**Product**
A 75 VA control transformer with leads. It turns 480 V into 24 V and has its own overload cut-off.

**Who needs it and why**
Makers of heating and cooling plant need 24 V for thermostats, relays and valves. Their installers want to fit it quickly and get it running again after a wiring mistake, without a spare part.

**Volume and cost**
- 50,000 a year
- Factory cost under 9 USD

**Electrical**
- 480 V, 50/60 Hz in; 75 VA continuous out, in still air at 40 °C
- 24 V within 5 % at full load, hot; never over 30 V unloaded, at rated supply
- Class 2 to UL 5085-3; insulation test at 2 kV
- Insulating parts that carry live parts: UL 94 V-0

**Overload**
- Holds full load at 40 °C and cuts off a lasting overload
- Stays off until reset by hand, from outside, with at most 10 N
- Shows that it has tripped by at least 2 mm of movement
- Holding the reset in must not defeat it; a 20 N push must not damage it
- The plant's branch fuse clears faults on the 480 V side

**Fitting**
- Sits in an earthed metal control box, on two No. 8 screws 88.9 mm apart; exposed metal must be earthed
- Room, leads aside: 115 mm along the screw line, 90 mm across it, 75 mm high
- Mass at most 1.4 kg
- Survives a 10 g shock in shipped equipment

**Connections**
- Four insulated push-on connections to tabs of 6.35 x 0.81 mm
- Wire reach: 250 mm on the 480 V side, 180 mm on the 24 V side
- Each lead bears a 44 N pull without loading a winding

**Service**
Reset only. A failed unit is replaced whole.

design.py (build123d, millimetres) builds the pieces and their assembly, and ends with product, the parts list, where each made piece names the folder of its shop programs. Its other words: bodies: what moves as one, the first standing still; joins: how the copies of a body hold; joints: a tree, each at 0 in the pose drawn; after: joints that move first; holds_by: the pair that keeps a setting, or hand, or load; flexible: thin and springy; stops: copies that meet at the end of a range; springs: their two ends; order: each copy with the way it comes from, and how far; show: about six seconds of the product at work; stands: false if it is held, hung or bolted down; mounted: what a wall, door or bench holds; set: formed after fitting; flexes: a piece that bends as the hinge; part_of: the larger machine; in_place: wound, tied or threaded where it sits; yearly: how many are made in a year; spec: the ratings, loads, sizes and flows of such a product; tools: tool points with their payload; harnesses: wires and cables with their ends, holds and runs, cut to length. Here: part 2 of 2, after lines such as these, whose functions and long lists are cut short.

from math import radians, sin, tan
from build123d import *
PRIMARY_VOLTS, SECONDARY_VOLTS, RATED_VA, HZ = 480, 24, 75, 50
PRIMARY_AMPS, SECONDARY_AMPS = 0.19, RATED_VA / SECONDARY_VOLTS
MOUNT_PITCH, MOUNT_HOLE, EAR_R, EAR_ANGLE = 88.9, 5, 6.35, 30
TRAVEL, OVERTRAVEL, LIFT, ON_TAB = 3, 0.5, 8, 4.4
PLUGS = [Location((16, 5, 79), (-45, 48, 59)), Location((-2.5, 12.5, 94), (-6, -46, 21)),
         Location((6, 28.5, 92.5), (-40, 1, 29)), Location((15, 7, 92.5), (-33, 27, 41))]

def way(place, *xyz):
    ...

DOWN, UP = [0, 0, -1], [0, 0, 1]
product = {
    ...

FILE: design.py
    "order": [
        {"put": ["Foot-1"]},
        {"put": ["E stack-1"], "from": UP, "travel": 10},
        {"group": "coil", "steps": [
            {"put": ["Bobbin-1"]},
            {"put": ["Eyelet-1", "Eyelet-2"], "path": [[0, 0, 4], [0, -8, 0]]},
            {"put": ["Eyelet-3", "Eyelet-4"], "from": UP, "travel": 40},
            *[{"put": [part], "in_place": "wound"} for part in ("Primary-1", "Secondary-1", "Wrap-1", "Wrap-2")],
            *[{"put": [part], "from": [0, side, 0], "travel": 20} for part, side in (("Pad-1", -1), ("Pad-2", 1))],
            {"put": ["Liner-1"], "from": [1, 0, 0], "travel": 15},
            {"put": ["Liner-2"], "from": [-1, 0, 0], "travel": 15}]},
        {"put": ["@coil"], "from": UP, "travel": 45},
        {"put": ["I stack-1"], "from": UP, "travel": 15},  # welded; the whole is then varnished and baked
        {"group": "fixed", "steps": [{"put": ["Contact terminal-1"]}, {"put": ["Contact-1"], "from": [0, 1, 0], "travel": 5}]},
        {"group": "moving", "steps": [{"put": ["Bimetal blade-1"]}, *[{"put": [part], "from": [0, -1, 0], "travel": 5} for part in ("Contact-2", "Blade terminal-1")]]},
        {"group": "slider", "steps": [{"put": ["Button-1"]}, {"put": ["Spring-1"], "from": [-1, 0, 0], "travel": 12}]},
        {"group": "breaker", "steps": [
            {"put": ["Breaker case-1"]},
            *[{"put": [part], "from": [0, 1, 0], "travel": 15} for part in ("@fixed", "@slider", "@moving", "Breaker lid-1")]]},
        {"put": ["Rear cover-1"], "from": [0, 1, 0], "travel": 32},
        {"put": ["@breaker"], "from": [1, 0, 0], "travel": 48},
        {"put": ["Front cover-1"], "from": [0, -1, 0], "travel": 20},
        {"put": ["Label-1"], "from": [1, 0, 1], "travel": 10},
        *[step for n, place in enumerate(PLUGS, 1) for step in (
            {"group": f"plug {n}", "steps": [{"put": [f"Sleeve-{n}"]}, {"put": [f"Receptacle-{n}"], "from": way(place, 0, -1, 0), "travel": 16}]},
            {"put": [f"@plug {n}"], "from": way(place, 0, -1, 0), "travel": 25})],
    ],
    "show": [{"move": {"blade": LIFT}, "seconds": 0.5}, {"move": {"trip": TRAVEL}, "seconds": 1}, {"move": {"blade": ON_TAB}, "seconds": 1},
             {"move": {"trip": -OVERTRAVEL}, "seconds": 2.5}, {"move": {"blade": 0}, "seconds": 0.5}, {"move": {"trip": 0}, "seconds": 0.5}],
    "part_of": "heating and cooling plant", "stands": False, "mounted": ["Foot-1"],
    "spec": {"volts": PRIMARY_VOLTS, "amps": SECONDARY_AMPS, "hz": HZ, "watts": RATED_VA, "watts_lost": 15, "ka": 0.03,
             "cooling": "AN", "grams": 1180,
             "swap": {"pull": UP, "grip": "I stack-1", "live": False, "tools": True},
             "loads": [{"joint": "trip", "newtons": 20}, *[{"on": f"Eyelet-{n}", "newtons": 44, "way": DOWN} for n in (1, 3)]],
             "mates": [["E stack-1", "EI core 76"], ["Bobbin-1", "EI bobbin 76"], ["Foot-1", f"holes {MOUNT_PITCH}"],
                       *[[f"Receptacle-{n}", "quick-connect tab 6.35 x 0.81"] for n in range(1, 5)]]},
}
